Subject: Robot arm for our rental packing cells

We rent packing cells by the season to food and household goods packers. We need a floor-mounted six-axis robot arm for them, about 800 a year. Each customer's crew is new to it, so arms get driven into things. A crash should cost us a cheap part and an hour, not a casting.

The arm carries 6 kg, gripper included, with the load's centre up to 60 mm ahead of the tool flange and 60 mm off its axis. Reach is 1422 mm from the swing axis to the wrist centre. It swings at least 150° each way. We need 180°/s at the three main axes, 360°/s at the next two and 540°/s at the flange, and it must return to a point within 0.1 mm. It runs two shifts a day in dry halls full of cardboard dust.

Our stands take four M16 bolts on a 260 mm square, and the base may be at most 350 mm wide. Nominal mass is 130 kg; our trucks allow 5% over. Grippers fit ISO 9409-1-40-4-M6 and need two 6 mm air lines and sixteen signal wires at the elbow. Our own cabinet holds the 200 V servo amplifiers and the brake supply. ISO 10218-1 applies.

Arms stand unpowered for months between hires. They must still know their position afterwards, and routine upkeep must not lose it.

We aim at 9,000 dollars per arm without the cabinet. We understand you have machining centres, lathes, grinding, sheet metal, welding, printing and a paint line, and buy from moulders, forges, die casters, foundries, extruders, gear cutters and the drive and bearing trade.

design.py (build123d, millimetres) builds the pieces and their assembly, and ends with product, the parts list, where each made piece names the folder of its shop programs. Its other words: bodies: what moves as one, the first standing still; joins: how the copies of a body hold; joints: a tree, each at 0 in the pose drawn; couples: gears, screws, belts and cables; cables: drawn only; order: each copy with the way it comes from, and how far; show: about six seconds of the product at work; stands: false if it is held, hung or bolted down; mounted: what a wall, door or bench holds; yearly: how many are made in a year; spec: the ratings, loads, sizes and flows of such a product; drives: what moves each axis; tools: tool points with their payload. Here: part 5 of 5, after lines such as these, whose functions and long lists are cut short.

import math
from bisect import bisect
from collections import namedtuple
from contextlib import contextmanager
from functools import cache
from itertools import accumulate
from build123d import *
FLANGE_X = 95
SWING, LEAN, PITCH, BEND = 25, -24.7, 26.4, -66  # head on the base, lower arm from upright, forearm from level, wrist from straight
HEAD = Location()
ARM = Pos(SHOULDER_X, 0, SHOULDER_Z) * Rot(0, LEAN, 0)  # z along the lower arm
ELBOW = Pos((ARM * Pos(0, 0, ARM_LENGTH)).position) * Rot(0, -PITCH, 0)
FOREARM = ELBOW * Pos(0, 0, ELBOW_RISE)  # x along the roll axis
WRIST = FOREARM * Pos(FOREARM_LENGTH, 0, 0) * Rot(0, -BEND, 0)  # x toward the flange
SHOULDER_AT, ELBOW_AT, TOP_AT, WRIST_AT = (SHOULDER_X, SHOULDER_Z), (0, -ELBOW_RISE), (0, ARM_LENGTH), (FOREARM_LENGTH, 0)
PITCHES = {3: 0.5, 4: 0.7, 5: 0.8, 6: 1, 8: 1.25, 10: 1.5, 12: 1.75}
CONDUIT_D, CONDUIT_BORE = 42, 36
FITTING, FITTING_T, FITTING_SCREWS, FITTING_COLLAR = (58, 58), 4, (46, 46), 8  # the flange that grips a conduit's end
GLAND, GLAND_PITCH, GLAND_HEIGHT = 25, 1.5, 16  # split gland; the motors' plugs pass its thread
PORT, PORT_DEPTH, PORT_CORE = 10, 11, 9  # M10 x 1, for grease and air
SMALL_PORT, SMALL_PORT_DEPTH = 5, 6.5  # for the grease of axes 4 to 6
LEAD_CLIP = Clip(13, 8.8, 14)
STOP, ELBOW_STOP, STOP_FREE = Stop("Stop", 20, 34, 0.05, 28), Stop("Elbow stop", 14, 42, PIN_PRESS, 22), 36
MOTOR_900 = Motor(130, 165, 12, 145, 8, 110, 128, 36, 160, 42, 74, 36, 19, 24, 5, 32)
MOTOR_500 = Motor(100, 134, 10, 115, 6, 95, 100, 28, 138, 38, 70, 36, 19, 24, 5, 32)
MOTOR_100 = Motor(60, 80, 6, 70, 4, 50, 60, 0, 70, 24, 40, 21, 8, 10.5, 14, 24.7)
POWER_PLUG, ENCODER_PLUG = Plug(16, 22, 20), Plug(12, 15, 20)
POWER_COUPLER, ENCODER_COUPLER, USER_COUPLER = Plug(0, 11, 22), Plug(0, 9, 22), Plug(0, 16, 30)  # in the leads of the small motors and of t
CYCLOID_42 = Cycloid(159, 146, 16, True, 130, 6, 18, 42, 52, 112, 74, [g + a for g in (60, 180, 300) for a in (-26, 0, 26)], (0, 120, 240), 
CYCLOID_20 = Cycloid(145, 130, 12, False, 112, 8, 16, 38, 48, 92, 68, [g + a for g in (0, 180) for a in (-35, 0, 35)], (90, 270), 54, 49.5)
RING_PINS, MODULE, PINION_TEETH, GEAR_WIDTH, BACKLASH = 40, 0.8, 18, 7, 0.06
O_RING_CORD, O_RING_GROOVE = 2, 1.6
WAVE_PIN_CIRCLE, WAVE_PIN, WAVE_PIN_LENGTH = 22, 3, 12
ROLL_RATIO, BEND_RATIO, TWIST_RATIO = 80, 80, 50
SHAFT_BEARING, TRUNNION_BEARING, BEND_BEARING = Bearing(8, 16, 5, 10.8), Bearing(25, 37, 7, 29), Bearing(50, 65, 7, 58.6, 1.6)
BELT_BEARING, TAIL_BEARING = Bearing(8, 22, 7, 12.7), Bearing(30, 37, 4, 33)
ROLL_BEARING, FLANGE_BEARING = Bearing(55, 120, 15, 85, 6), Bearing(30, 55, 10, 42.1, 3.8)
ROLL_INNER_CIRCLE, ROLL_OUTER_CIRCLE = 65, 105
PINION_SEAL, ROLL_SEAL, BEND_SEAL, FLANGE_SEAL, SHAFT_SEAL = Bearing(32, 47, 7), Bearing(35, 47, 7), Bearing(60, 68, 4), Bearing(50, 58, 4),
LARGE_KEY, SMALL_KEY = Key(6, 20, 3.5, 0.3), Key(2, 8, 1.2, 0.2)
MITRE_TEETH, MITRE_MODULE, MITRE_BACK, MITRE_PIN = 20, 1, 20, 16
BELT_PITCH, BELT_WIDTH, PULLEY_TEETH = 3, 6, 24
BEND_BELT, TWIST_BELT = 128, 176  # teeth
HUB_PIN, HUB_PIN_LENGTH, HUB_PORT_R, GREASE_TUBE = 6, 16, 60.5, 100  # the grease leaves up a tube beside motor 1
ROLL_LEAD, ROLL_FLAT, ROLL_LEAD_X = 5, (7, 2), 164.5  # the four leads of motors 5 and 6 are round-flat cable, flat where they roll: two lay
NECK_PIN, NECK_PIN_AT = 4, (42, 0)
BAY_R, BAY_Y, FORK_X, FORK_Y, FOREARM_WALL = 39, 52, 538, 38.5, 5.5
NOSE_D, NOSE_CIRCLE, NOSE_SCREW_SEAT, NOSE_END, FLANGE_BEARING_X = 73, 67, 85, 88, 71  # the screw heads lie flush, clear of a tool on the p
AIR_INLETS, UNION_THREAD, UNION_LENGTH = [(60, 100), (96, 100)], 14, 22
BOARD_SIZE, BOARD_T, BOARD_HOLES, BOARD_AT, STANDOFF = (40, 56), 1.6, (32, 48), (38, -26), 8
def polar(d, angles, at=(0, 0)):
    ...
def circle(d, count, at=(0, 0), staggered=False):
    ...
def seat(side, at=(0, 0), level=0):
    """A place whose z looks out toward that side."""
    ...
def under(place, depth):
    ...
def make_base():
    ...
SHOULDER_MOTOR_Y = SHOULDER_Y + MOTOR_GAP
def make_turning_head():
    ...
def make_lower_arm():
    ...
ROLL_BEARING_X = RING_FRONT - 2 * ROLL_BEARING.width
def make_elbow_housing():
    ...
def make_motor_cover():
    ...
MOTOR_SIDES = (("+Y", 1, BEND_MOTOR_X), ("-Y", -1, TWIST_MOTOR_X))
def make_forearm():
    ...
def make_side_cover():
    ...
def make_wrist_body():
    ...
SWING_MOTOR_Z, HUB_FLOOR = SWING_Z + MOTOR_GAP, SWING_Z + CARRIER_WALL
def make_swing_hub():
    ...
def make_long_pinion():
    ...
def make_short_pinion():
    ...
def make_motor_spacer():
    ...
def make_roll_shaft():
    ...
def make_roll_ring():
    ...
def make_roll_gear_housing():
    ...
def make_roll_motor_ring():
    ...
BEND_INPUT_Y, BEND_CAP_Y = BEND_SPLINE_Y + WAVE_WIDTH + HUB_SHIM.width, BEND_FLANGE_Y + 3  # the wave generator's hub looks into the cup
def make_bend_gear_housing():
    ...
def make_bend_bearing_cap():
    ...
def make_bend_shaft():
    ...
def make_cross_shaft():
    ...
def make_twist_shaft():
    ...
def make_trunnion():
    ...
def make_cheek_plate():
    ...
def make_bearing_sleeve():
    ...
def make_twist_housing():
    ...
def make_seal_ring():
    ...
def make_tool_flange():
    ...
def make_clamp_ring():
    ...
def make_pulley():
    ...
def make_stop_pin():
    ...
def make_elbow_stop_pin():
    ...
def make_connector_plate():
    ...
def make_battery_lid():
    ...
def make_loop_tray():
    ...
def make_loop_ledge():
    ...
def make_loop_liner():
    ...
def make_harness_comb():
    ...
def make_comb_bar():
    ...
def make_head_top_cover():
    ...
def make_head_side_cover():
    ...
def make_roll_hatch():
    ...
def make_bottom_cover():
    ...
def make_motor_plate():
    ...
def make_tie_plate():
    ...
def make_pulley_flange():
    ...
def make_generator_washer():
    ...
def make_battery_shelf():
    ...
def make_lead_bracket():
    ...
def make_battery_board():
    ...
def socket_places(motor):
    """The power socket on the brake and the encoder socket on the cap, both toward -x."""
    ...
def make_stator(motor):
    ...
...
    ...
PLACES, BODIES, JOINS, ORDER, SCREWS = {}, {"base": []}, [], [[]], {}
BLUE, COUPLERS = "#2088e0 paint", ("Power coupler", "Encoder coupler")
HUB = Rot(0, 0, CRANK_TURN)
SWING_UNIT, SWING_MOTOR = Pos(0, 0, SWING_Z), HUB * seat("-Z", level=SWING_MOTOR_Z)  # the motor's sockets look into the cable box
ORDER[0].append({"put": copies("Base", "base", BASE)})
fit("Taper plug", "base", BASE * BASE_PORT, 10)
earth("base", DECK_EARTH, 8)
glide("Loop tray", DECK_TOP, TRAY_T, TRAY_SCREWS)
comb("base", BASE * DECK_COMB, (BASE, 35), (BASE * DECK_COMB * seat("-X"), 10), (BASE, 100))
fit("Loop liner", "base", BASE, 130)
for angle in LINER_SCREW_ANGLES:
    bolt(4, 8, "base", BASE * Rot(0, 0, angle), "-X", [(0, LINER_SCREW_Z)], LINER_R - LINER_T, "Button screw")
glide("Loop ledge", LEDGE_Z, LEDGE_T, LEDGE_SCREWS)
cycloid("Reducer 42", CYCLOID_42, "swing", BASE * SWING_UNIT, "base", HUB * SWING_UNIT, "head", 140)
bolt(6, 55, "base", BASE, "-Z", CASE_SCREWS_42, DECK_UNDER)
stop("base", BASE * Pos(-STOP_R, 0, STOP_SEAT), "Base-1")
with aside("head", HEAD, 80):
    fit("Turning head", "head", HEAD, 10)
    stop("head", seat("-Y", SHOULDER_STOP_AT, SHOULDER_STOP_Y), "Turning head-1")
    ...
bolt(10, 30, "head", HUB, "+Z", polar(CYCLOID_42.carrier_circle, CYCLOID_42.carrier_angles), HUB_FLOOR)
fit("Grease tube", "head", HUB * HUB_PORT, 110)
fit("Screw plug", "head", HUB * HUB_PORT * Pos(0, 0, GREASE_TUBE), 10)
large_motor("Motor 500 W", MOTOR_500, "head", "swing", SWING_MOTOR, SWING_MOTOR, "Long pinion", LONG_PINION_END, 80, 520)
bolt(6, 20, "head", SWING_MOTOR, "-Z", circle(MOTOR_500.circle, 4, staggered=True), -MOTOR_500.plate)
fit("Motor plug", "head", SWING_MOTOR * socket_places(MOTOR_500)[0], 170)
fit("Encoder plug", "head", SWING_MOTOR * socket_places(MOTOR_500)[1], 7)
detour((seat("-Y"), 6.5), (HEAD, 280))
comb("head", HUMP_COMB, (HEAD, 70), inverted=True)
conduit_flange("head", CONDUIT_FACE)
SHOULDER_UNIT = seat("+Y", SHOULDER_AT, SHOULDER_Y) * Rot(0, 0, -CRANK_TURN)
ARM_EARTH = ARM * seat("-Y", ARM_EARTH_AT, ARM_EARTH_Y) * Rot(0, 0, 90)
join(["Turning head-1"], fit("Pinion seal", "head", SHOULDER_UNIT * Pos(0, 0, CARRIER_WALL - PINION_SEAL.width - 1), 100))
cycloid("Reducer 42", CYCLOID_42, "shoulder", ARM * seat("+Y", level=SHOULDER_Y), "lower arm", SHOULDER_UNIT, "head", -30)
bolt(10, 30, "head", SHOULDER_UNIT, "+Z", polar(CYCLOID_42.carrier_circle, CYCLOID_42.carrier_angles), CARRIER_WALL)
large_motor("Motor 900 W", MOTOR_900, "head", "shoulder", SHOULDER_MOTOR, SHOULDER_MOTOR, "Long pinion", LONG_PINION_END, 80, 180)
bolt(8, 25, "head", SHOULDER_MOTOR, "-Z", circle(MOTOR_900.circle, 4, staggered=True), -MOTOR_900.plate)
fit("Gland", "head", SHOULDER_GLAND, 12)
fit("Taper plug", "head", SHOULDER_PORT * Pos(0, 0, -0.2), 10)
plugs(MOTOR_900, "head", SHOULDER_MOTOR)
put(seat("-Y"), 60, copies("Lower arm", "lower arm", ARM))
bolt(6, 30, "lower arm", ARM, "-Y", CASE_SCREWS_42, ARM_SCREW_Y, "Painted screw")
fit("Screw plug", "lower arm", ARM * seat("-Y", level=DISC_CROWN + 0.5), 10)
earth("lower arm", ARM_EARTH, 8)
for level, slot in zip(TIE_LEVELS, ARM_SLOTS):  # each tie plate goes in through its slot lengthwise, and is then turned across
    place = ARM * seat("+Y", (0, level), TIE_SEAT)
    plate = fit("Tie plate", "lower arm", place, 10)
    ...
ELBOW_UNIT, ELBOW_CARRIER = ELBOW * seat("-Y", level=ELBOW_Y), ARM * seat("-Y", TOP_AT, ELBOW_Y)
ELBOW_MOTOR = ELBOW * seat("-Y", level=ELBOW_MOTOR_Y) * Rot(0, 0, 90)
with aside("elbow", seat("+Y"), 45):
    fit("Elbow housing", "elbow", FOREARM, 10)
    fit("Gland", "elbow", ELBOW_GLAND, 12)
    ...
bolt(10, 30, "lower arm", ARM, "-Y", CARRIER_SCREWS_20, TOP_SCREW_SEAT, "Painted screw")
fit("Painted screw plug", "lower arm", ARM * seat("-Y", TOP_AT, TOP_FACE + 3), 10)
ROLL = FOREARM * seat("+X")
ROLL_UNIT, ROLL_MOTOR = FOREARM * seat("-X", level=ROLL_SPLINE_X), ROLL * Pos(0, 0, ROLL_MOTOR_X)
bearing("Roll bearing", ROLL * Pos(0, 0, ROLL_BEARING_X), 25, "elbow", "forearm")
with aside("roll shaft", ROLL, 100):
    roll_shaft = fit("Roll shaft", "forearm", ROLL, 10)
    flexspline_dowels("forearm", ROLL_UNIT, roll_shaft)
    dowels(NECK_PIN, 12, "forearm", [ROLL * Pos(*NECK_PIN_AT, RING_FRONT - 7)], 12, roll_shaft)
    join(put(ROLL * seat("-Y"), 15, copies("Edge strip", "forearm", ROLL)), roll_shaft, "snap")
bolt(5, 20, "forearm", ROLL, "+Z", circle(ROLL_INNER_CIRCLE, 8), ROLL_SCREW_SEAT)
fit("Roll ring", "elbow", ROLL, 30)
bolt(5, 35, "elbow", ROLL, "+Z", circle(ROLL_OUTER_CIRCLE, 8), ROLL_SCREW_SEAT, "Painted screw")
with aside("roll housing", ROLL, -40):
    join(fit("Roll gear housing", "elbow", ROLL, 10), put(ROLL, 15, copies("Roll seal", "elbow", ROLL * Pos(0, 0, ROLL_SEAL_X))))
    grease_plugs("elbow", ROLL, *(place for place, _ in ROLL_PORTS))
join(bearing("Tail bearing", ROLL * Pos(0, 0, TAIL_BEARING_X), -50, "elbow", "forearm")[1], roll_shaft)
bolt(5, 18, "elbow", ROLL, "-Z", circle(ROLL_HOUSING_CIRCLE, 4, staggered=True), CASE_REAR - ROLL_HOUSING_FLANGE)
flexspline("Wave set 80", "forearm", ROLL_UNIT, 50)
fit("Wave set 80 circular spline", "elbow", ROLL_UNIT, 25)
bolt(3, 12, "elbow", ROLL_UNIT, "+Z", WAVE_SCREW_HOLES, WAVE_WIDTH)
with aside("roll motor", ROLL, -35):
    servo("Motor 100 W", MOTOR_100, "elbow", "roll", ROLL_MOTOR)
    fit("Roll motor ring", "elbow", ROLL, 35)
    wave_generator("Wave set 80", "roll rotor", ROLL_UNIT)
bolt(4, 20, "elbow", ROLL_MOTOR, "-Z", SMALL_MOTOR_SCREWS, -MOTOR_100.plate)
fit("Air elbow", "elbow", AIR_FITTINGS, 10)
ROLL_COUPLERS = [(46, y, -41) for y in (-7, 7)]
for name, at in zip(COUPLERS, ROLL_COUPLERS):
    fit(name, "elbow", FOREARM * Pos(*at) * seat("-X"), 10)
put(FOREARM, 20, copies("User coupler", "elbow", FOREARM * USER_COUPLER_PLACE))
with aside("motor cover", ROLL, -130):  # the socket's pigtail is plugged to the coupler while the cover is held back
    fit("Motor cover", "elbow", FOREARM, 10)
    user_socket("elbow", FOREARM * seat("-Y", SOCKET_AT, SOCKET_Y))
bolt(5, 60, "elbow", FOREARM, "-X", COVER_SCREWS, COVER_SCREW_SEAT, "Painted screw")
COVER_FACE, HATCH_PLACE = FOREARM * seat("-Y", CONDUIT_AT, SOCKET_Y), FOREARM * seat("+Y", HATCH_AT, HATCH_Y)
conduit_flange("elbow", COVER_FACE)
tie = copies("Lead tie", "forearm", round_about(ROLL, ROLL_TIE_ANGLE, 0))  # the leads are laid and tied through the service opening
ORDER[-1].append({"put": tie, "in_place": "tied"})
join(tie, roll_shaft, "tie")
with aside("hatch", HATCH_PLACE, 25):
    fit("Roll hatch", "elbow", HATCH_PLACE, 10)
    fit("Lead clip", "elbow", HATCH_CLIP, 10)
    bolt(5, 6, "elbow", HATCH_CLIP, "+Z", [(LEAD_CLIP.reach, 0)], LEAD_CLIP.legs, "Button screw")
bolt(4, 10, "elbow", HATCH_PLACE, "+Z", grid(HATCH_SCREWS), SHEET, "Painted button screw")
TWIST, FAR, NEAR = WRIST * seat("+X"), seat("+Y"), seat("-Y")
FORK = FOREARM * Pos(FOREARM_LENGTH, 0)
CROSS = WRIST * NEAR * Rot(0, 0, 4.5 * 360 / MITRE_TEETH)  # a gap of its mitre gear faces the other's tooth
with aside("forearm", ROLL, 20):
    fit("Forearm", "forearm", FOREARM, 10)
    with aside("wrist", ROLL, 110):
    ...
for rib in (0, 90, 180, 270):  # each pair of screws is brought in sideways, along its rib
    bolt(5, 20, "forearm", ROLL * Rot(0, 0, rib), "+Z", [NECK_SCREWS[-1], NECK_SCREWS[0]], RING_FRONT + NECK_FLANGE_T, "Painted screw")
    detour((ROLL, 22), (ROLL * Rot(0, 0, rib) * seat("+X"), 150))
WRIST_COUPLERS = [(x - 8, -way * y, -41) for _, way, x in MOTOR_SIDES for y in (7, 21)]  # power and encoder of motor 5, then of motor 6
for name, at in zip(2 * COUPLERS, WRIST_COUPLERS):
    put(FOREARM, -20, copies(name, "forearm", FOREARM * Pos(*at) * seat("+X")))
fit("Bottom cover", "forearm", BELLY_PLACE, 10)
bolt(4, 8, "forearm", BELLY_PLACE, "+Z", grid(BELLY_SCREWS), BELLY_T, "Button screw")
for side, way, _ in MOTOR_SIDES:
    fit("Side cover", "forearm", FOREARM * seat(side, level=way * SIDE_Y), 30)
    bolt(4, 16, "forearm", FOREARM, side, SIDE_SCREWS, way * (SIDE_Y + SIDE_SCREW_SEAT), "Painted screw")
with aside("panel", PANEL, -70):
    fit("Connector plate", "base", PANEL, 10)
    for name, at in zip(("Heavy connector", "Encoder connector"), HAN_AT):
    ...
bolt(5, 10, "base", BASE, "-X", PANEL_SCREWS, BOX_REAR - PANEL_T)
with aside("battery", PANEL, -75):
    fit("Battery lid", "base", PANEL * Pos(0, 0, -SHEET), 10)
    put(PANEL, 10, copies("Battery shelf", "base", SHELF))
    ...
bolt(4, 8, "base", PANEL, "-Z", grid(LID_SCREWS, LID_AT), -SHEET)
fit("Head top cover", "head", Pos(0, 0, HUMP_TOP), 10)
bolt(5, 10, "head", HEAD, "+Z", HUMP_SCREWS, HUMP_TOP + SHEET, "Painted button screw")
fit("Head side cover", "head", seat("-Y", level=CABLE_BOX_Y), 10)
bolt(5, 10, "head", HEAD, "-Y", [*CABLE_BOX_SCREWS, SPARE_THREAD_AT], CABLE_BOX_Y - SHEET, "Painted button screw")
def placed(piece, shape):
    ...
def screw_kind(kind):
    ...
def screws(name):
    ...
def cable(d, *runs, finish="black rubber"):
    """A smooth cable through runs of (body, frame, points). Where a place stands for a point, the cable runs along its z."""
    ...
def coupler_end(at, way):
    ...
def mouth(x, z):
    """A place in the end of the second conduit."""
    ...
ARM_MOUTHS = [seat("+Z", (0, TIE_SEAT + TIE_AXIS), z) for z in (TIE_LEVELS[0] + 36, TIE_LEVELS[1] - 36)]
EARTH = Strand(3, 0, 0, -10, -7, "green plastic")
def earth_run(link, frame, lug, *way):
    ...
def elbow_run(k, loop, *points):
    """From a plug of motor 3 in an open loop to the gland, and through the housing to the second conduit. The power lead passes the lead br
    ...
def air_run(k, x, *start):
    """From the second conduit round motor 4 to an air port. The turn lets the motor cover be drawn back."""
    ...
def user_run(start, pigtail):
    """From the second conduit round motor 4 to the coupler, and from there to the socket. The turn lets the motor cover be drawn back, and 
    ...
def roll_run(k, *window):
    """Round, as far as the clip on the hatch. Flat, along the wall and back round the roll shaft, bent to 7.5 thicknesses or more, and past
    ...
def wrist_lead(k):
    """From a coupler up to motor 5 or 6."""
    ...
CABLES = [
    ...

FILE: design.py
    earth_run("lower arm", ARM, ARM_EARTH, ARM_MOUTHS[0] * Pos(EARTH.across, EARTH.up), (-10, -140, 244), (-4, -122, 226)),
    cable(CONDUIT_D, ("lower arm", ARM, [ARM_MOUTHS[1], ARM_MOUTHS[1] * Pos(0, 0, 36), (-11, -196, 498), (-19, -204, 523)]),
          ("elbow", ELBOW, [(-32, -223, -10), (-9, -222, 48), (33, -205, 91), (70, -165, 119)]), ("elbow", HEAD, [COVER_FACE * Pos(0, 0, z) for z in (FITTING_T + FITTING_COLLAR, 2)])),
    elbow_run(0, [(-2, 92, -105), (-3, 62, -106), (3, 26, -94), (19, -10, -85), (50, -42, -80), (80, -53, -64), (99, -35, -32), (89, 2, -7), (70, 39, 3), (57, 90, 13), (93, 122, 46)],
              (140, 2, -78), (154, -35, -53), (137, -54, -32), seat("+X", (-54, -23), 106), mouth(-7, -10)),
    elbow_run(1, [(-5, 127, -98), (36, 95, -93), (62, 114, -54), (68, 120, -19), (66, 123, 32), (93, 120, 63)],
              (134, -11, -79), (145, -37, -54), (130, -55, -37), seat("+X", (-56, -31), 108), mouth(2, -13)),
    cable(ROLL_LEAD, ("elbow", FOREARM, [mouth(-3, 12), (78, -53, -17), (75, -16, -39), coupler_end(ROLL_COUPLERS[0], 1)])),  # motor 4
    cable(ROLL_LEAD, ("elbow", FOREARM, [coupler_end(ROLL_COUPLERS[0], -1), seat("+Z", (18, -7), -28)])),
    cable(ROLL_LEAD, ("elbow", FOREARM, [mouth(-8, 7), (77, -36, -37), (80, -14, -43), coupler_end(ROLL_COUPLERS[1], 1)])),  # its encoder
    cable(ROLL_LEAD, ("elbow", FOREARM, [coupler_end(ROLL_COUPLERS[1], -1), (16, 7, -39), seat("+Z", (1, 7), -18)])),
    *user_run([mouth(-13, -1), (68, -46, -25)], [(71, -41, 47)]),
    air_run(0, 86, mouth(-6, 1), (85, -47, -23)),
    air_run(1, 92.5, mouth(11, -7), (93, -56, -16)),
    *roll_run(0, (1, -24, 158), (-12, -10, 157), (-10, 10, 166), (9, 12, 206)),
    *roll_run(1, (0, -26, 164), (-11, -9, 168), (-10, 2, 172), (4, 15, 214)),
    *roll_run(2, (-1, -23, 169), (-11, -11, 174), (-7, 5, 187), (10, 7, 208)),
    *roll_run(3, (2, -27, 172), (-10, -11, 180), (-9, -3, 186), (8, 2, 223)),
    *(wrist_lead(k) for k in range(len(WRIST_COUPLERS))),
]


# ---------------------------------------------------------------- pieces, joints and drives
def made(material, finish, *names):
    return {name: {"folder": name.lower().replace(" ", "_"), "material": material, "finish": finish} for name in names}


def bought(name, grams, finish="steel", material="steel", **more):
    return {"bought": name, "grams": grams, "finish": finish, "material": material, **more}


def thread(d, start, end, male=False, pitch=None):
    return {"male": male, "d": d, "pitch": pitch or PITCHES[d], "from": list(start), "to": list(end)}


def tapped(d, points, top, floor):
    return [thread(d, (*at, top), (*at, floor)) for at in points]


def fine_stud(d, length):
    return [thread(d, (0, 0, 0), (0, 0, -length), True, 1)]


def motor_parts(name, motor, rating, grams):
    sold = f"AC servo motor 200 V {rating}, with shaft seal, 24 V brake and absolute encoder"
    sockets = [[thread(plug.thread, place.position, under(place, 7), pitch=1)] if motor.fins else [] for plug, place in zip((POWER_PLUG, ENCODER_PLUG), socket_places(motor))]
    screw, depth = motor_key(motor)[2:]
    return {f"{name} stator": bought(sold, grams[0], "black paint"), f"{name} brake": bought(sold, grams[1], "black paint", threads=sockets[0]),
            f"{name} encoder": bought(sold, grams[2], "black plastic", "PA6-GF30", threads=sockets[1]), f"{name} rotor": bought(sold, grams[3], threads=tapped(screw, [(0, 0)], motor.tip, motor.tip - depth))}


def cycloid_parts(name, unit, rating, grams):
    sold = f"two-stage cycloidal reducer with main bearings, {rating}"
    case = tapped(6, circle(unit.circle, unit.count, staggered=True), -unit.back, -unit.front) if unit.tapped else []
    return {f"{name} case": bought(sold, grams[0], "steel" if unit.tapped else BLUE, threads=case), f"{name} crank gear": bought(sold, grams[2]),
            f"{name} carrier": bought(sold, grams[1], threads=tapped(10, polar(unit.carrier_circle, unit.carrier_angles), 0, -18)),
            f"{name} O-ring": bought(f"O-ring {unit.spigot - 4} x {O_RING_CORD}, NBR", 1.3, "black rubber", "rubber NBR")}


def wave_parts(ratio, torque):
    sold = f"strain wave reducer, cup component set 17, {ratio} to 1, {torque} N m, with Oldham hub and dowel holes"
    return {f"Wave set {ratio} {part}": bought(sold, grams) for part, grams in (("circular spline", 75), ("flexspline", 30), ("wave generator", 45))}


def bearing_parts(name, sold, outer, inner, **more):
    return {f"{name} outer ring": bought(sold, outer), f"{name} inner ring": bought(sold, inner, **more)}


def seal(size, grams, rubber="NBR"):
    return bought(f"rotary shaft seal {size.bore} x {size.d} x {size.width}, type A, {rubber.lower()}", grams, "black rubber", f"rubber {rubber}")


PIECES = {
    **made("ductile iron", BLUE, "Base", "Turning head", "Lower arm"),
    **made("aluminium A356", BLUE, "Elbow housing", "Motor cover", "Forearm", "Side cover", "Wrist body"),
    **made("steel C45", "steel", "Swing hub", "Roll shaft", "Bend gear housing", "Trunnion", "Bend shaft", "Cross shaft", "Twist shaft", "Clamp ring"),
    **made("steel C45", "blackened steel", "Tool flange"),
    **made("structural steel S355", BLUE, "Stop pin", "Elbow stop pin"),
    **made("case-hardening steel 16MnCr5", "steel", "Long pinion", "Short pinion"),
    **made("aluminium 6061-T6", "aluminium", "Roll gear housing", "Roll motor ring", "Bend bearing cap", "Cheek plate", "Bearing sleeve", "Pulley"),
    **made("aluminium 6061-T6", BLUE, "Roll ring", "Twist housing"),
    **made("aluminium 6061-T6", "black paint", "Motor spacer", "Seal ring"),
    **made("steel DC01", BLUE, "Head top cover", "Head side cover", "Roll hatch"),
    **made("steel DC01", "zinc steel", "Connector plate", "Motor plate", "Pulley flange", "Generator washer", "Battery lid", "Battery shelf", "Tie plate"),
    **made("acetal (POM)", "white plastic", "Loop tray", "Loop liner", "Loop ledge", "Harness comb", "Comb bar"),
    **made("steel DC01", "black paint", "Lead bracket", "Bottom cover"),
    **made("FR4", "green plastic", "Battery board"),
    **motor_parts("Motor 900 W", MOTOR_900, "900 W, 5.4 N m, 14 at peak, high-speed winding 0.55 N m/A, 5500 rpm at most", (4100, 1500, 250, 1550)),
    **motor_parts("Motor 500 W", MOTOR_500, "500 W, 2.9 N m, 8.7 at peak, high-speed winding 0.5 N m/A, 5500 rpm at most", (2700, 1100, 230, 1170)),
    **motor_parts("Motor 100 W", MOTOR_100, "100 W, 0.32 N m, 0.95 at peak, 6000 rpm at most", (430, 250, 50, 170)),
    **cycloid_parts("Reducer 42", CYCLOID_42, "size 42, 412 N m", (2300, 3460, 180)),
    **cycloid_parts("Reducer 20", CYCLOID_20, "size 20, 167 N m", (2050, 2350, 150)),
    **wave_parts(ROLL_RATIO, 22),
    **wave_parts(TWIST_RATIO, 16),
    **bearing_parts("Roll bearing", "bolted crossed roller bearing 55 x 120 x 15, sealed both sides, static 29.5 kN", 631, 369, threads=tapped(5, circle(ROLL_INNER_CIRCLE, 8), ROLL_BEARING.width, 0)),
    **bearing_parts("Flange bearing", "crossed roller bearing 30 x 55 x 10, split outer ring, 8.36 kN", 71, 49),
    **bearing_parts("Bend bearing", "thin section bearing 50 x 65 x 7, radial, sealed, 6.1 kN", 28, 22),
    **{f"Bearing {size} {ring} ring": {"bought": f"BEARING {size}"} for size in (608, 688, 6805) for ring in ("outer", "inner")},  # outside the grease rooms: sealed, and greased for life
    **bearing_parts("Tail bearing", "thin section bearing 30 x 37 x 4, radial, 1.1 kN", 4.5, 3.5),
    "Pinion seal": seal(PINION_SEAL, 10, "FKM"),
    "Roll seal": seal(ROLL_SEAL, 11),
    "Bend seal": seal(BEND_SEAL, 6),
    "Flange seal": seal(FLANGE_SEAL, 5),
    "Shaft seal": seal(SHAFT_SEAL, 0.5),
    "Gland": bought("split cable gland M25 x 1.5 with insert for two leads, 8 and 7 mm, nylon", 14, "black plastic", "PA6", threads=[thread(GLAND, (0, 0, 0), (0, 0, -8), True, GLAND_PITCH)]),
    "Conduit flange": bought("split flange 58 x 58 for 42 mm corrugated conduit, nylon", 16, BLUE, "PA6"),
    "Edge strip": bought("edge protection strip for a 4 mm wall, EPDM, cut to length", 1.5, "black rubber", "rubber EPDM"),
    **{f"{size.name} buffer": bought(f"polyurethane buffer sleeve {size.buffer} x {size.d} x {STOP_FREE - 2}, 90 Shore A", grams, "#2088e0 plastic", "TPU") for size, grams in ((STOP, 13), (ELBOW_STOP, 9))},
    "Lead clip": bought("rubber-lined steel cable clamp DIN 3016 for 13 mm, band 12 wide, M5", 7.5, "black rubber"),
    "Conduit tie": bought("nylon harness strap with ratchet head, 7.6 wide, 540 N, cut to length", 3.2, "black plastic", "PA6", flexible=True),
    "Lead tie": bought("nylon harness strap with ratchet head, 2.5 wide, 80 N, cut to length", 0.3, "black plastic", "PA6", flexible=True),
    "Wave washer": bought("wave spring washer for bearing 625, 15.6 x 12.8 x 0.2, 20 N", 0.1, "steel", "spring steel", flexible=True),
    "Shaft shim": bought("bearing shim 13 x 16 x 0.3, spring steel", 0.16),
    "Hub shim": bought("bearing shim 8 x 10 x 0.5, spring steel", 0.11),
    **{f"Dowel {d}x{length}": bought(f"hardened dowel pin {d} m6 x {length}, steel, ISO 8734", grams) for d, length, grams in ((3, 12, 0.66), (4, 12, 1.2), (6, 16, 3.5))},
    "Earth lug": bought("bare ring terminal 2.5 mm2, M4", 1.2, "tin", "copper"),
    "Spring washer": {"bought": "DIN137 M4"},
    "Shim": bought("bearing shim 31 x 37 x 0.3, spring steel", 0.7),
    "Key 6x20": bought("parallel key DIN6885 A 6 x 6 x 20, steel C45", 5.3),
    "Key 2x8": bought("parallel key DIN6885 A 2 x 2 x 8, steel C45", 0.24),
    "Mitre gear": bought("straight mitre bevel gear, module 1, 20 teeth, bore 8, hardened steel", 16),
    "Spring pin": bought("slotted spring pin ISO 8752 3 x 16", 0.6, "blackened steel", "spring steel", flexible=True),
    **{f"{axis} belt": bought(f"timing belt HTD {teeth * BELT_PITCH}-3M-{BELT_WIDTH}", round(teeth / 22), "black rubber", "rubber CR", flexible=True) for axis, teeth in (("Bend", BEND_BELT), ("Twist", TWIST_BELT))},
    "Motor plug": bought("circular motor plug M16, keyed, 250 V 20 A", 28, "black plastic", "PA6-GF30", threads=fine_stud(POWER_PLUG.thread, 6)),
    "Encoder plug": bought("circular encoder plug M12, keyed, 8 poles, 30 V 2 A", 12, "black plastic", "PA6-GF30", threads=fine_stud(ENCODER_PLUG.thread, 6)),
    "Power coupler": bought("in-line plug and socket, latched, keyed, 6 poles, 250 V 5 A", 3, "black plastic", "PA6"),
    "Encoder coupler": bought("in-line plug and socket, latched, keyed, 8 poles, 30 V 1 A", 2, "black plastic", "PA6"),
    "User coupler": bought("in-line plug and socket, latched, keyed, 16 poles, 30 V 2 A", 7, "black plastic", "PA6"),
    "Grease plug": bought("headless screw plug M5 x 5, steel, hexagon socket 2.5", 0.6, "zinc steel", threads=[thread(SMALL_PORT, (0, 0, 0), (0, 0, -5), True)]),
    "Grease tube": bought("grease line extension M10x1, male and female, hexagon 13, 100 long, steel", 98, "zinc steel",
                          threads=[*fine_stud(PORT, 8), thread(PORT, (0, 0, GREASE_TUBE), (0, 0, GREASE_TUBE - 9), pitch=1)]),
    **{name: bought("screw plug DIN908 M10x1", 6, finish, threads=fine_stud(PORT, 6)) for name, finish in (("Screw plug", "zinc steel"), ("Painted screw plug", BLUE))},
    "Taper plug": bought("taper screw plug DIN906 M10x1, steel, hexagon socket 5", 3.9, BLUE, threads=fine_stud(PORT, 8)),
    "Air union": bought("push-in bulkhead union M14x1, 6 mm tube, 10 bar", 26, "nickel", "brass C360", threads=fine_stud(UNION_THREAD, UNION_LENGTH - 2)),
    "Union nut": bought("thin nut M14x1, hexagon 17, 4 thick, brass", 3.5, "nickel", "brass", threads=[thread(UNION_THREAD, (0, 0, 0), (0, 0, 4), pitch=1)]),
    "Air elbow": bought("push-in elbow M5, 6 mm tube, swivelling, 10 bar", 6.7, "black plastic", "brass", threads=[thread(5, (0, 0, 0), (0, 0, -4), True)]),
    "User socket": bought("circular panel socket with square flange 30 x 30 and gasket, 16 poles, keyed, 24 V 2 A", 28, "black plastic", "PA6-GF30", threads=[thread(25, (0, 0, 16), (0, 0, 4), True, 1)]),
    "Socket cap": bought("screw cap for a circular panel socket", 30, "black plastic", "PA6", threads=[thread(25, (0, 0, 5), (0, 0, 16), pitch=1)]),
    "Heavy connector": bought("heavy-duty connector, bulkhead housing 10 B with 42-pole pin insert, 250 V 10 A", 150, "grey paint", "aluminium A380"),
    "Encoder connector": bought("heavy-duty connector, bulkhead housing 10 B with 42-pole socket insert, gold contacts", 160, "grey paint", "aluminium A380"),
    "Standoff": bought("hexagon standoff M3 x 8, male and female, brass", 1.6, "brass", "brass C360", threads=[thread(3, (0, 0, 0), (0, 0, -4), True), *tapped(3, [(0, 0)], STANDOFF, STANDOFF - 6)]),
    "Battery": bought("primary lithium battery pack 3.6 V 8 Ah, fused, with lead and keyed plug", 75, "black plastic", "PVC"),
    **{name: {"bought": f"{screw_kind(kind)[0]} M{d}x{length}", "finish": BLUE if "Painted" in kind else "blackened steel"} for name, (d, length, kind) in SCREWS.items()},
}


def hinge(name, on, place, moves=None, **more):
    return {"name": name, "type": "hinge", "on": on, "moves": moves or name, "at": list(place.position), "axis": list(Plane(place).z_dir), **more}


def couple(follows, drive, ratio, follower, driver, **more):
    return {"follows": follows, "drive": drive, "ratio": ratio, "between": [follower, driver], **more}


def cycloid_stage(axis, name, unit, copy, pinion_copy, carrier_link, motor_link, carrier, rotor, case_turns):
    """The hinges and couples of a two-stage reducer. The crank shafts turn once in the carrier for each ring pin that passes."""
    hinges, couples, step = [hinge(f"{axis} rotor", motor_link, rotor)], [], -unit.teeth / PINION_TEETH - (motor_link != carrier_link) / RING_PINS
    for k, angle in enumerate(unit.cranks):
        crank, gear = f"{axis} crank {k + 1}", f"{name} crank gear-{(copy - 1) * len(unit.cranks) + k + 1}"
        at = (carrier * Rot(0, 0, angle) * Pos(crank_radius(unit), 0, -unit.front)).position
        hinges.append({**hinges[0], "name": crank, "on": carrier_link, "moves": crank, "at": list(at)})
        if k:
            couples.append(couple(crank, f"{axis} rotor", 1 / step, gear, pinion_copy))
        else:
            couples += [couple(crank, axis, RING_PINS if case_turns else -RING_PINS, gear, f"{name} case-{copy}", unit=True),
                        couple(f"{axis} rotor", crank, step, pinion_copy, gear)]
    return hinges, couples


STAGES = [cycloid_stage("swing", "Reducer 42", CYCLOID_42, 1, "Long pinion-1", "head", "head", HUB * SWING_UNIT, Pos(0, 0, SWING_MOTOR_Z), False),
          cycloid_stage("shoulder", "Reducer 42", CYCLOID_42, 2, "Long pinion-2", "head", "head", SHOULDER_UNIT, seat("+Y", SHOULDER_AT, SHOULDER_MOTOR_Y), True),
          cycloid_stage("elbow", "Reducer 20", CYCLOID_20, 1, "Short pinion-1", "lower arm", "elbow", ELBOW_CARRIER, ELBOW_MOTOR, True)]


def drive(joint, motor, copy, rated, peak, speed, **more):
    return {"joint": joint, "by": [f"{motor} stator-{copy}", f"{motor} rotor-{copy}"], "rated": rated, "peak": peak, "speed": speed, "brake": True, **more}


def move(seconds, *angles):
    return {"move": dict(zip(("swing", "shoulder", "elbow", "roll", "bend", "twist"), angles)), "seconds": seconds}


if __name__ == "__main__":
    assembly = Compound(children=[
        *placed("Base", make_base()),  # Base
        *placed("Taper plug", make_taper_plug()),  # Taper plug
        *placed("Earth lug", make_earth_lug()),  # Earth lug
        *placed("Spring washer", make_spring_washer()),  # Spring washer
        *placed("Loop tray", make_loop_tray()),  # Loop tray
        *placed("Harness comb", make_harness_comb()),  # Harness comb
        *placed("Comb bar", make_comb_bar()),  # Comb bar
        *placed("Loop liner", make_loop_liner()),  # Loop liner
        *placed("Loop ledge", make_loop_ledge()),  # Loop ledge

        *placed("Reducer 42 crank gear", make_crank_gear(CYCLOID_42)),  # Reducer 42 crank gear
        *placed("Reducer 42 case", make_cycloid_case(CYCLOID_42)),  # Reducer 42 case
        *placed("Reducer 42 carrier", make_cycloid_carrier(CYCLOID_42)),  # Reducer 42 carrier
        *placed("Reducer 42 O-ring", make_o_ring(CYCLOID_42)),  # Reducer 42 O-ring
        *placed("Stop pin", make_stop_pin()),  # Stop pin
        *placed("Stop buffer", make_stop_buffer(STOP)),  # Stop buffer
        *placed("Turning head", make_turning_head()),  # Turning head
        *placed("Swing hub", make_swing_hub()),  # Swing hub
        *placed("Pinion seal", make_lip_seal(PINION_SEAL)),  # Pinion seal
        *placed("Dowel 6x16", make_dowel(HUB_PIN, HUB_PIN_LENGTH)),  # Dowel 6x16
        *placed("Grease tube", make_grease_tube()),  # Grease tube
        *placed("Motor 500 W stator", make_stator(MOTOR_500)),  # Motor 500 W stator
        *placed("Motor 500 W brake", make_brake(MOTOR_500)),  # Motor 500 W brake
        *placed("Motor 500 W encoder", make_encoder(MOTOR_500)),  # Motor 500 W encoder
        *placed("Motor 500 W rotor", make_rotor(MOTOR_500)),  # Motor 500 W rotor
        *placed("Key 6x20", make_key(LARGE_KEY)),  # Key 6x20
        *placed("Long pinion", make_long_pinion()),  # Long pinion
        *placed("Motor plug", make_motor_plug(POWER_PLUG)),  # Motor plug
        *placed("Encoder plug", make_motor_plug(ENCODER_PLUG)),  # Encoder plug
        *placed("Conduit flange", make_conduit_flange()),  # Conduit flange
        *placed("Motor 900 W stator", make_stator(MOTOR_900)),  # Motor 900 W stator
        *placed("Motor 900 W brake", make_brake(MOTOR_900)),  # Motor 900 W brake
        *placed("Motor 900 W encoder", make_encoder(MOTOR_900)),  # Motor 900 W encoder
        *placed("Motor 900 W rotor", make_rotor(MOTOR_900)),  # Motor 900 W rotor
        *placed("Gland", make_gland()),  # Gland
        *placed("Lower arm", make_lower_arm()),  # Lower arm
        *placed("Screw plug", make_screw_plug()),  # Screw plug
        *placed("Tie plate", make_tie_plate()),  # Tie plate
        *placed("Conduit tie", make_conduit_tie()),  # Conduit tie
        *placed("Elbow housing", make_elbow_housing()),  # Elbow housing
        *placed("Elbow stop pin", make_elbow_stop_pin()),  # Elbow stop pin
        *placed("Elbow stop buffer", make_stop_buffer(ELBOW_STOP)),  # Elbow stop buffer
        *placed("Grease plug", make_grease_plug()),  # Grease plug
        *placed("Reducer 20 crank gear", make_crank_gear(CYCLOID_20)),  # Reducer 20 crank gear
        *placed("Reducer 20 case", make_cycloid_case(CYCLOID_20)),  # Reducer 20 case
        *placed("Reducer 20 carrier", make_cycloid_carrier(CYCLOID_20)),  # Reducer 20 carrier
        *placed("Reducer 20 O-ring", make_o_ring(CYCLOID_20)),  # Reducer 20 O-ring
        *placed("Lead bracket", make_lead_bracket()),  # Lead bracket
        *placed("Motor spacer", make_motor_spacer()),  # Motor spacer
        *placed("Short pinion", make_short_pinion()),  # Short pinion
        *placed("Painted screw plug", make_screw_plug()),  # Painted screw plug
        *placed("Roll bearing outer ring", make_outer_ring(ROLL_BEARING)),  # Roll bearing outer ring
        *placed("Roll bearing inner ring", make_inner_ring(ROLL_BEARING)),  # Roll bearing inner ring
        *placed("Roll shaft", make_roll_shaft()),  # Roll shaft
        *placed("Dowel 3x12", make_dowel(WAVE_PIN, WAVE_PIN_LENGTH)),  # Dowel 3x12
        *placed("Dowel 4x12", make_dowel(NECK_PIN, 12)),  # Dowel 4x12
        *placed("Edge strip", make_edge_strip()),  # Edge strip
        *placed("Roll ring", make_roll_ring()),  # Roll ring
        *placed("Roll gear housing", make_roll_gear_housing()),  # Roll gear housing
        *placed("Roll seal", make_lip_seal(ROLL_SEAL)),  # Roll seal
        *placed("Tail bearing outer ring", make_outer_ring(TAIL_BEARING)),  # Tail bearing outer ring
        *placed("Tail bearing inner ring", make_inner_ring(TAIL_BEARING)),  # Tail bearing inner ring
        *placed("Wave set 80 flexspline", make_flexspline()),  # Wave set 80 flexspline
        *placed("Wave set 80 circular spline", make_circular_spline()),  # Wave set 80 circular spline
        *placed("Motor 100 W stator", make_stator(MOTOR_100)),  # Motor 100 W stator
        *placed("Motor 100 W brake", make_brake(MOTOR_100)),  # Motor 100 W brake
        *placed("Motor 100 W encoder", make_encoder(MOTOR_100)),  # Motor 100 W encoder
        *placed("Motor 100 W rotor", make_rotor(MOTOR_100)),  # Motor 100 W rotor
        *placed("Key 2x8", make_key(SMALL_KEY)),  # Key 2x8
        *placed("Roll motor ring", make_roll_motor_ring()),  # Roll motor ring
        *placed("Wave set 80 wave generator", make_wave_generator()),  # Wave set 80 wave generator
        *placed("Generator washer", make_generator_washer()),  # Generator washer
        *placed("Air elbow", make_air_elbow()),  # Air elbow
        *placed("Power coupler", make_coupler(POWER_COUPLER)),  # Power coupler
        *placed("Encoder coupler", make_coupler(ENCODER_COUPLER)),  # Encoder coupler
        *placed("User coupler", make_coupler(USER_COUPLER)),  # User coupler
        *placed("Motor cover", make_motor_cover()),  # Motor cover
        *placed("User socket", make_user_socket()),  # User socket
        *placed("Socket cap", make_socket_cap()),  # Socket cap
        *placed("Lead tie", make_lead_tie()),  # Lead tie
        *placed("Roll hatch", make_roll_hatch()),  # Roll hatch
        *placed("Lead clip", make_harness_clip(LEAD_CLIP)),  # Lead clip
        *placed("Forearm", make_forearm()),  # Forearm
        *placed("Wrist body", make_wrist_body()),  # Wrist body
        *placed("Bearing sleeve", make_bearing_sleeve()),  # Bearing sleeve
        *placed("Twist shaft", make_twist_shaft()),  # Twist shaft
        *placed("Bearing 688 outer ring", make_outer_ring(SHAFT_BEARING)),  # Bearing 688 outer ring
        *placed("Bearing 688 inner ring", make_inner_ring(SHAFT_BEARING)),  # Bearing 688 inner ring
        *placed("Shaft shim", make_shaft_shim()),  # Shaft shim
        *placed("Mitre gear", make_mitre_gear()),  # Mitre gear
        *placed("Spring pin", make_spring_pin()),  # Spring pin
        *placed("Wave set 50 wave generator", make_wave_generator()),  # Wave set 50 wave generator
        *placed("Twist housing", make_twist_housing()),  # Twist housing
        *placed("Tool flange", make_tool_flange()),  # Tool flange
        *placed("Flange bearing outer ring", make_outer_ring(FLANGE_BEARING)),  # Flange bearing outer ring
        *placed("Flange bearing inner ring", make_inner_ring(FLANGE_BEARING)),  # Flange bearing inner ring
        *placed("Clamp ring", make_clamp_ring()),  # Clamp ring
        *placed("Wave set 50 flexspline", make_flexspline()),  # Wave set 50 flexspline
        *placed("Wave set 50 circular spline", make_circular_spline()),  # Wave set 50 circular spline
        *placed("Seal ring", make_seal_ring()),  # Seal ring
        *placed("Flange seal", make_lip_seal(FLANGE_SEAL)),  # Flange seal
        *placed("Bend bearing outer ring", make_outer_ring(BEND_BEARING)),  # Bend bearing outer ring
        *placed("Bend bearing inner ring", make_inner_ring(BEND_BEARING)),  # Bend bearing inner ring
        *placed("Bend seal", make_lip_seal(BEND_SEAL)),  # Bend seal
        *placed("Trunnion", make_trunnion()),  # Trunnion
        *placed("Shaft seal", make_lip_seal(SHAFT_SEAL)),  # Shaft seal
        *placed("Cross shaft", make_cross_shaft()),  # Cross shaft
        *placed("Wave washer", make_wave_washer()),  # Wave washer
        *placed("Bearing 6805 outer ring", make_outer_ring(TRUNNION_BEARING)),  # Bearing 6805 outer ring
        *placed("Bearing 6805 inner ring", make_inner_ring(TRUNNION_BEARING)),  # Bearing 6805 inner ring
        *placed("Shim", make_shim()),  # Shim
        *placed("Cheek plate", make_cheek_plate()),  # Cheek plate
        *placed("Bend gear housing", make_bend_gear_housing()),  # Bend gear housing
        *placed("Bend bearing cap", make_bend_bearing_cap()),  # Bend bearing cap
        *placed("Bend shaft", make_bend_shaft()),  # Bend shaft
        *placed("Bearing 608 outer ring", make_outer_ring(BELT_BEARING)),  # Bearing 608 outer ring
        *placed("Bearing 608 inner ring", make_inner_ring(BELT_BEARING)),  # Bearing 608 inner ring
        *placed("Hub shim", make_hub_shim()),  # Hub shim
        *placed("Motor plate", make_motor_plate()),  # Motor plate
        *placed("Pulley", make_pulley()),  # Pulley
        *placed("Bend belt", make_belt(BEND_BELT)),  # Bend belt
        *placed("Pulley flange", make_pulley_flange()),  # Pulley flange
        *placed("Twist belt", make_belt(TWIST_BELT)),  # Twist belt
        *placed("Bottom cover", make_bottom_cover()),  # Bottom cover
        *placed("Side cover", make_side_cover()),  # Side cover
        *placed("Connector plate", make_connector_plate()),  # Connector plate
        *placed("Battery lid", make_battery_lid()),  # Battery lid
        *placed("Battery shelf", make_battery_shelf()),  # Battery shelf
        *placed("Standoff", make_standoff()),  # Standoff
        *placed("Battery board", make_battery_board()),  # Battery board
        *placed("Battery", make_battery()),  # Battery
        *placed("Heavy connector", make_heavy_connector(True)),  # Heavy connector
        *placed("Encoder connector", make_heavy_connector(False)),  # Encoder connector
        *placed("Air union", make_air_union()),  # Air union
        *placed("Union nut", make_union_nut()),  # Union nut
        *placed("Head top cover", make_head_top_cover()),  # Head top cover
        *placed("Head side cover", make_head_side_cover()),  # Head side cover
        *screws("Button screw M3x8"),  # Button screw M3x8
        *screws("Button screw M4x8"),  # Button screw M4x8
        *screws("Button screw M5x6"),  # Button screw M5x6
        *screws("Painted button screw M4x10"),  # Painted button screw M4x10
        *screws("Painted button screw M5x10"),  # Painted button screw M5x10
        *screws("Painted button screw M5x16"),  # Painted button screw M5x16
        *screws("Painted screw M4x16"),  # Painted screw M4x16
        *screws("Painted screw M5x20"),  # Painted screw M5x20
        *screws("Painted screw M5x35"),  # Painted screw M5x35
        *screws("Painted screw M5x60"),  # Painted screw M5x60
        *screws("Painted screw M6x30"),  # Painted screw M6x30
        *screws("Painted screw M6x35"),  # Painted screw M6x35
        *screws("Painted screw M10x30"),  # Painted screw M10x30
        *screws("Screw M3x5"),  # Screw M3x5
        *screws("Screw M3x6"),  # Screw M3x6
        *screws("Screw M3x8"),  # Screw M3x8
        *screws("Screw M3x10"),  # Screw M3x10
        *screws("Screw M3x12"),  # Screw M3x12
        *screws("Screw M3x30"),  # Screw M3x30
        *screws("Screw M3x50"),  # Screw M3x50
        *screws("Screw M4x6"),  # Screw M4x6
        *screws("Screw M4x8"),  # Screw M4x8
        *screws("Screw M4x10"),  # Screw M4x10
        *screws("Screw M4x14"),  # Screw M4x14
        *screws("Screw M4x20"),  # Screw M4x20
        *screws("Screw M5x10"),  # Screw M5x10
        *screws("Screw M5x12"),  # Screw M5x12
        *screws("Screw M5x18"),  # Screw M5x18
        *screws("Screw M5x20"),  # Screw M5x20
        *screws("Screw M5x45"),  # Screw M5x45
        *screws("Screw M5x80"),  # Screw M5x80
        *screws("Screw M6x20"),  # Screw M6x20
        *screws("Screw M6x55"),  # Screw M6x55
        *screws("Screw M6x65"),  # Screw M6x65
        *screws("Screw M8x25"),  # Screw M8x25
        *screws("Screw M10x30"),  # Screw M10x30
        *screws("Sunk screw M4x10"),  # Sunk screw M4x10
    ])

product = {
    "name": "Six-axis handling robot, 6 kg, 1422 mm",
    "yearly": 800,
    "pieces": PIECES,
    "bodies": BODIES,
    "joins": JOINS,
    "joints": [
        # All ranges are the controller's. Axes 1 to 3 meet their stop pins a little past each end.
        hinge("swing", "base", SWING_UNIT, "head", range=[-170 - SWING, 170 - SWING]),
        hinge("shoulder", "head", SHOULDER_UNIT, "lower arm", range=[-90 - LEAN, 155 - LEAN]),
        hinge("elbow", "lower arm", ELBOW_UNIT, range=[-85 - PITCH - LEAN, 160 - PITCH - LEAN]),
        hinge("roll", "elbow", ROLL * Pos(0, 0, ROLL_BEARING_X), "forearm", range=[-180, 180]),
        hinge("bend", "forearm", FORK * NEAR, "wrist", range=[-135 - BEND, 135 - BEND]),
        hinge("twist", "wrist", TWIST * Pos(0, 0, FLANGE_BEARING_X), "flange", range=[-360, 360]),
        *(one for hinges, _ in STAGES for one in hinges),
        hinge("roll rotor", "elbow", ROLL_MOTOR),
        hinge("bend shaft", "forearm", FORK * seat("-Y", level=BEND_INPUT_Y)),
        hinge("twist shaft", "wrist", TWIST * Pos(0, 0, MITRE_BACK)),
        hinge("cross shaft", "wrist", CROSS * Pos(0, 0, MITRE_BACK)),
        *(hinge(f"{axis} rotor", "forearm", FOREARM * seat("-Y", (x, 0), way * BAY_Y)) for axis, (_, way, x) in zip(("bend", "twist"), MOTOR_SIDES)),
    ],
    "couples": [
        *(one for _, couples in STAGES for one in couples),
        couple("roll rotor", "roll", -ROLL_RATIO, "Wave set 80 wave generator-1", "Wave set 80 flexspline-1", unit=True),
        couple("bend shaft", "bend", -BEND_RATIO, "Wave set 80 wave generator-2", "Wave set 80 flexspline-2", unit=True),
        couple("twist shaft", "twist", -TWIST_RATIO, "Wave set 50 wave generator-1", "Wave set 50 flexspline-1", unit=True),
        couple("cross shaft", "twist shaft", -1, "Mitre gear-2", "Mitre gear-1"),
        {"follows": "bend rotor", "drive": "bend shaft", "between": ["Pulley-1", "Pulley-2"], "belt": "Bend belt-1"},
        # Bending the wrist turns the mitre pair, and motor 6 follows to keep the flange still. The couple leaves that share out
        {"follows": "twist rotor", "drive": "cross shaft", "between": ["Pulley-3", "Pulley-4"], "belt": "Twist belt-1"},
    ],
    "drives": [  # the lesser of the reducer's rating and what the motor gives through it at 70 to 75% efficiency
        drive("swing", "Motor 500 W", 1, 300, 900, 220),
        drive("shoulder", "Motor 900 W", 1, 412, 1029, 200),
        drive("elbow", "Motor 500 W", 2, 167, 412, 220),
        drive("roll", "Motor 100 W", 1, 19, 43, 410),
        drive("bend", "Motor 100 W", 2, 19, 43, 410),
        drive("twist", "Motor 100 W", 3, 11, 33, 610, **{"with": "bend"}),
    ],
    "tools": [{"on": "Tool flange-1", "at": list((WRIST * Pos(FLANGE_X, 0)).position), "payload_kg": 6}],
    # Supply rails, all from the controller's cabinet (200 V three-phase, 1.5 kVA), which is not part of the arm:
    #   200 V motor rails, one servo amplifier each, rated and at peak: motor 1 5.8 and 17 A, motor 2 7.4 and 19 A, motor 3 3.8 and 10 A, motors 4 to 6 1 and 2.9 A.
    #     Four high-flex cables of 8 mm, ETFE cores in polyurethane, each with an earth core: one each for motors 1, 2 (4 x 1 mm2) and 3 (4 x 0.75), and one for motors 4 to 6 (10 x 0.25).
    #     Earth wires lead from that connector to lugs on the connector plate and the base, and from motor 3's earth core to the lower arm. The motors earth the head, the elbow and the forearm.
    #   24 V, 2.5 A: six brakes, each on its own output of the brake unit, by a pair of 0.2 mm2 in its motor's cable. They close without power.
    #   5 V, 1 A: six absolute encoders, each on the serial input of its amplifier, by Encoder connector-1 and two high-flex cables of 7 mm, for motors 1 and 2 and for motors 3 to 6.
    #   3.6 V, 0.3 mA: the battery keeps the encoders' counts, through the battery board and the encoder cables.
    #   24 V, 2 A: sixteen user wires between the two user sockets, in a third 7 mm cable with a coupler under the motor cover.
    # Two 6 mm tubes carry air at 5 bar from the unions on the connector plate to the plugged ports of the elbow housing.
    # The stop buttons on the cabinet and the pendant open two contactors in series, which cut the motor rails and the brake rail.
    # All that serves axes 3 to 6 passes through both conduits. The arm has no fan and no other sensor.
    "cables": CABLES,
    "order": ORDER[0],
    "show": [
        move(1.1, 40, 68, -21, 0, 39, 90),
        move(0.5, 40, 83, -17, 0, 50, 90),
        move(0.7, 40, 38, -24, 0, 12, 90),
        move(1.2, -45, 25, 25, -130, -10, -100),
        move(1.2, -120, 68, -21, 0, 39, -280),
        move(0.5, -120, 83, -17, 0, 50, -280),
        move(1.2, 0, 0, 0, 0, 0, 0),
    ],
    "stands": False,
    "mounted": ["Base-1"],
    "spec": {"grams": 130000, "mates": [["Tool flange-1", "PCD 40"], ["Base-1", "holes 260"]]},
}
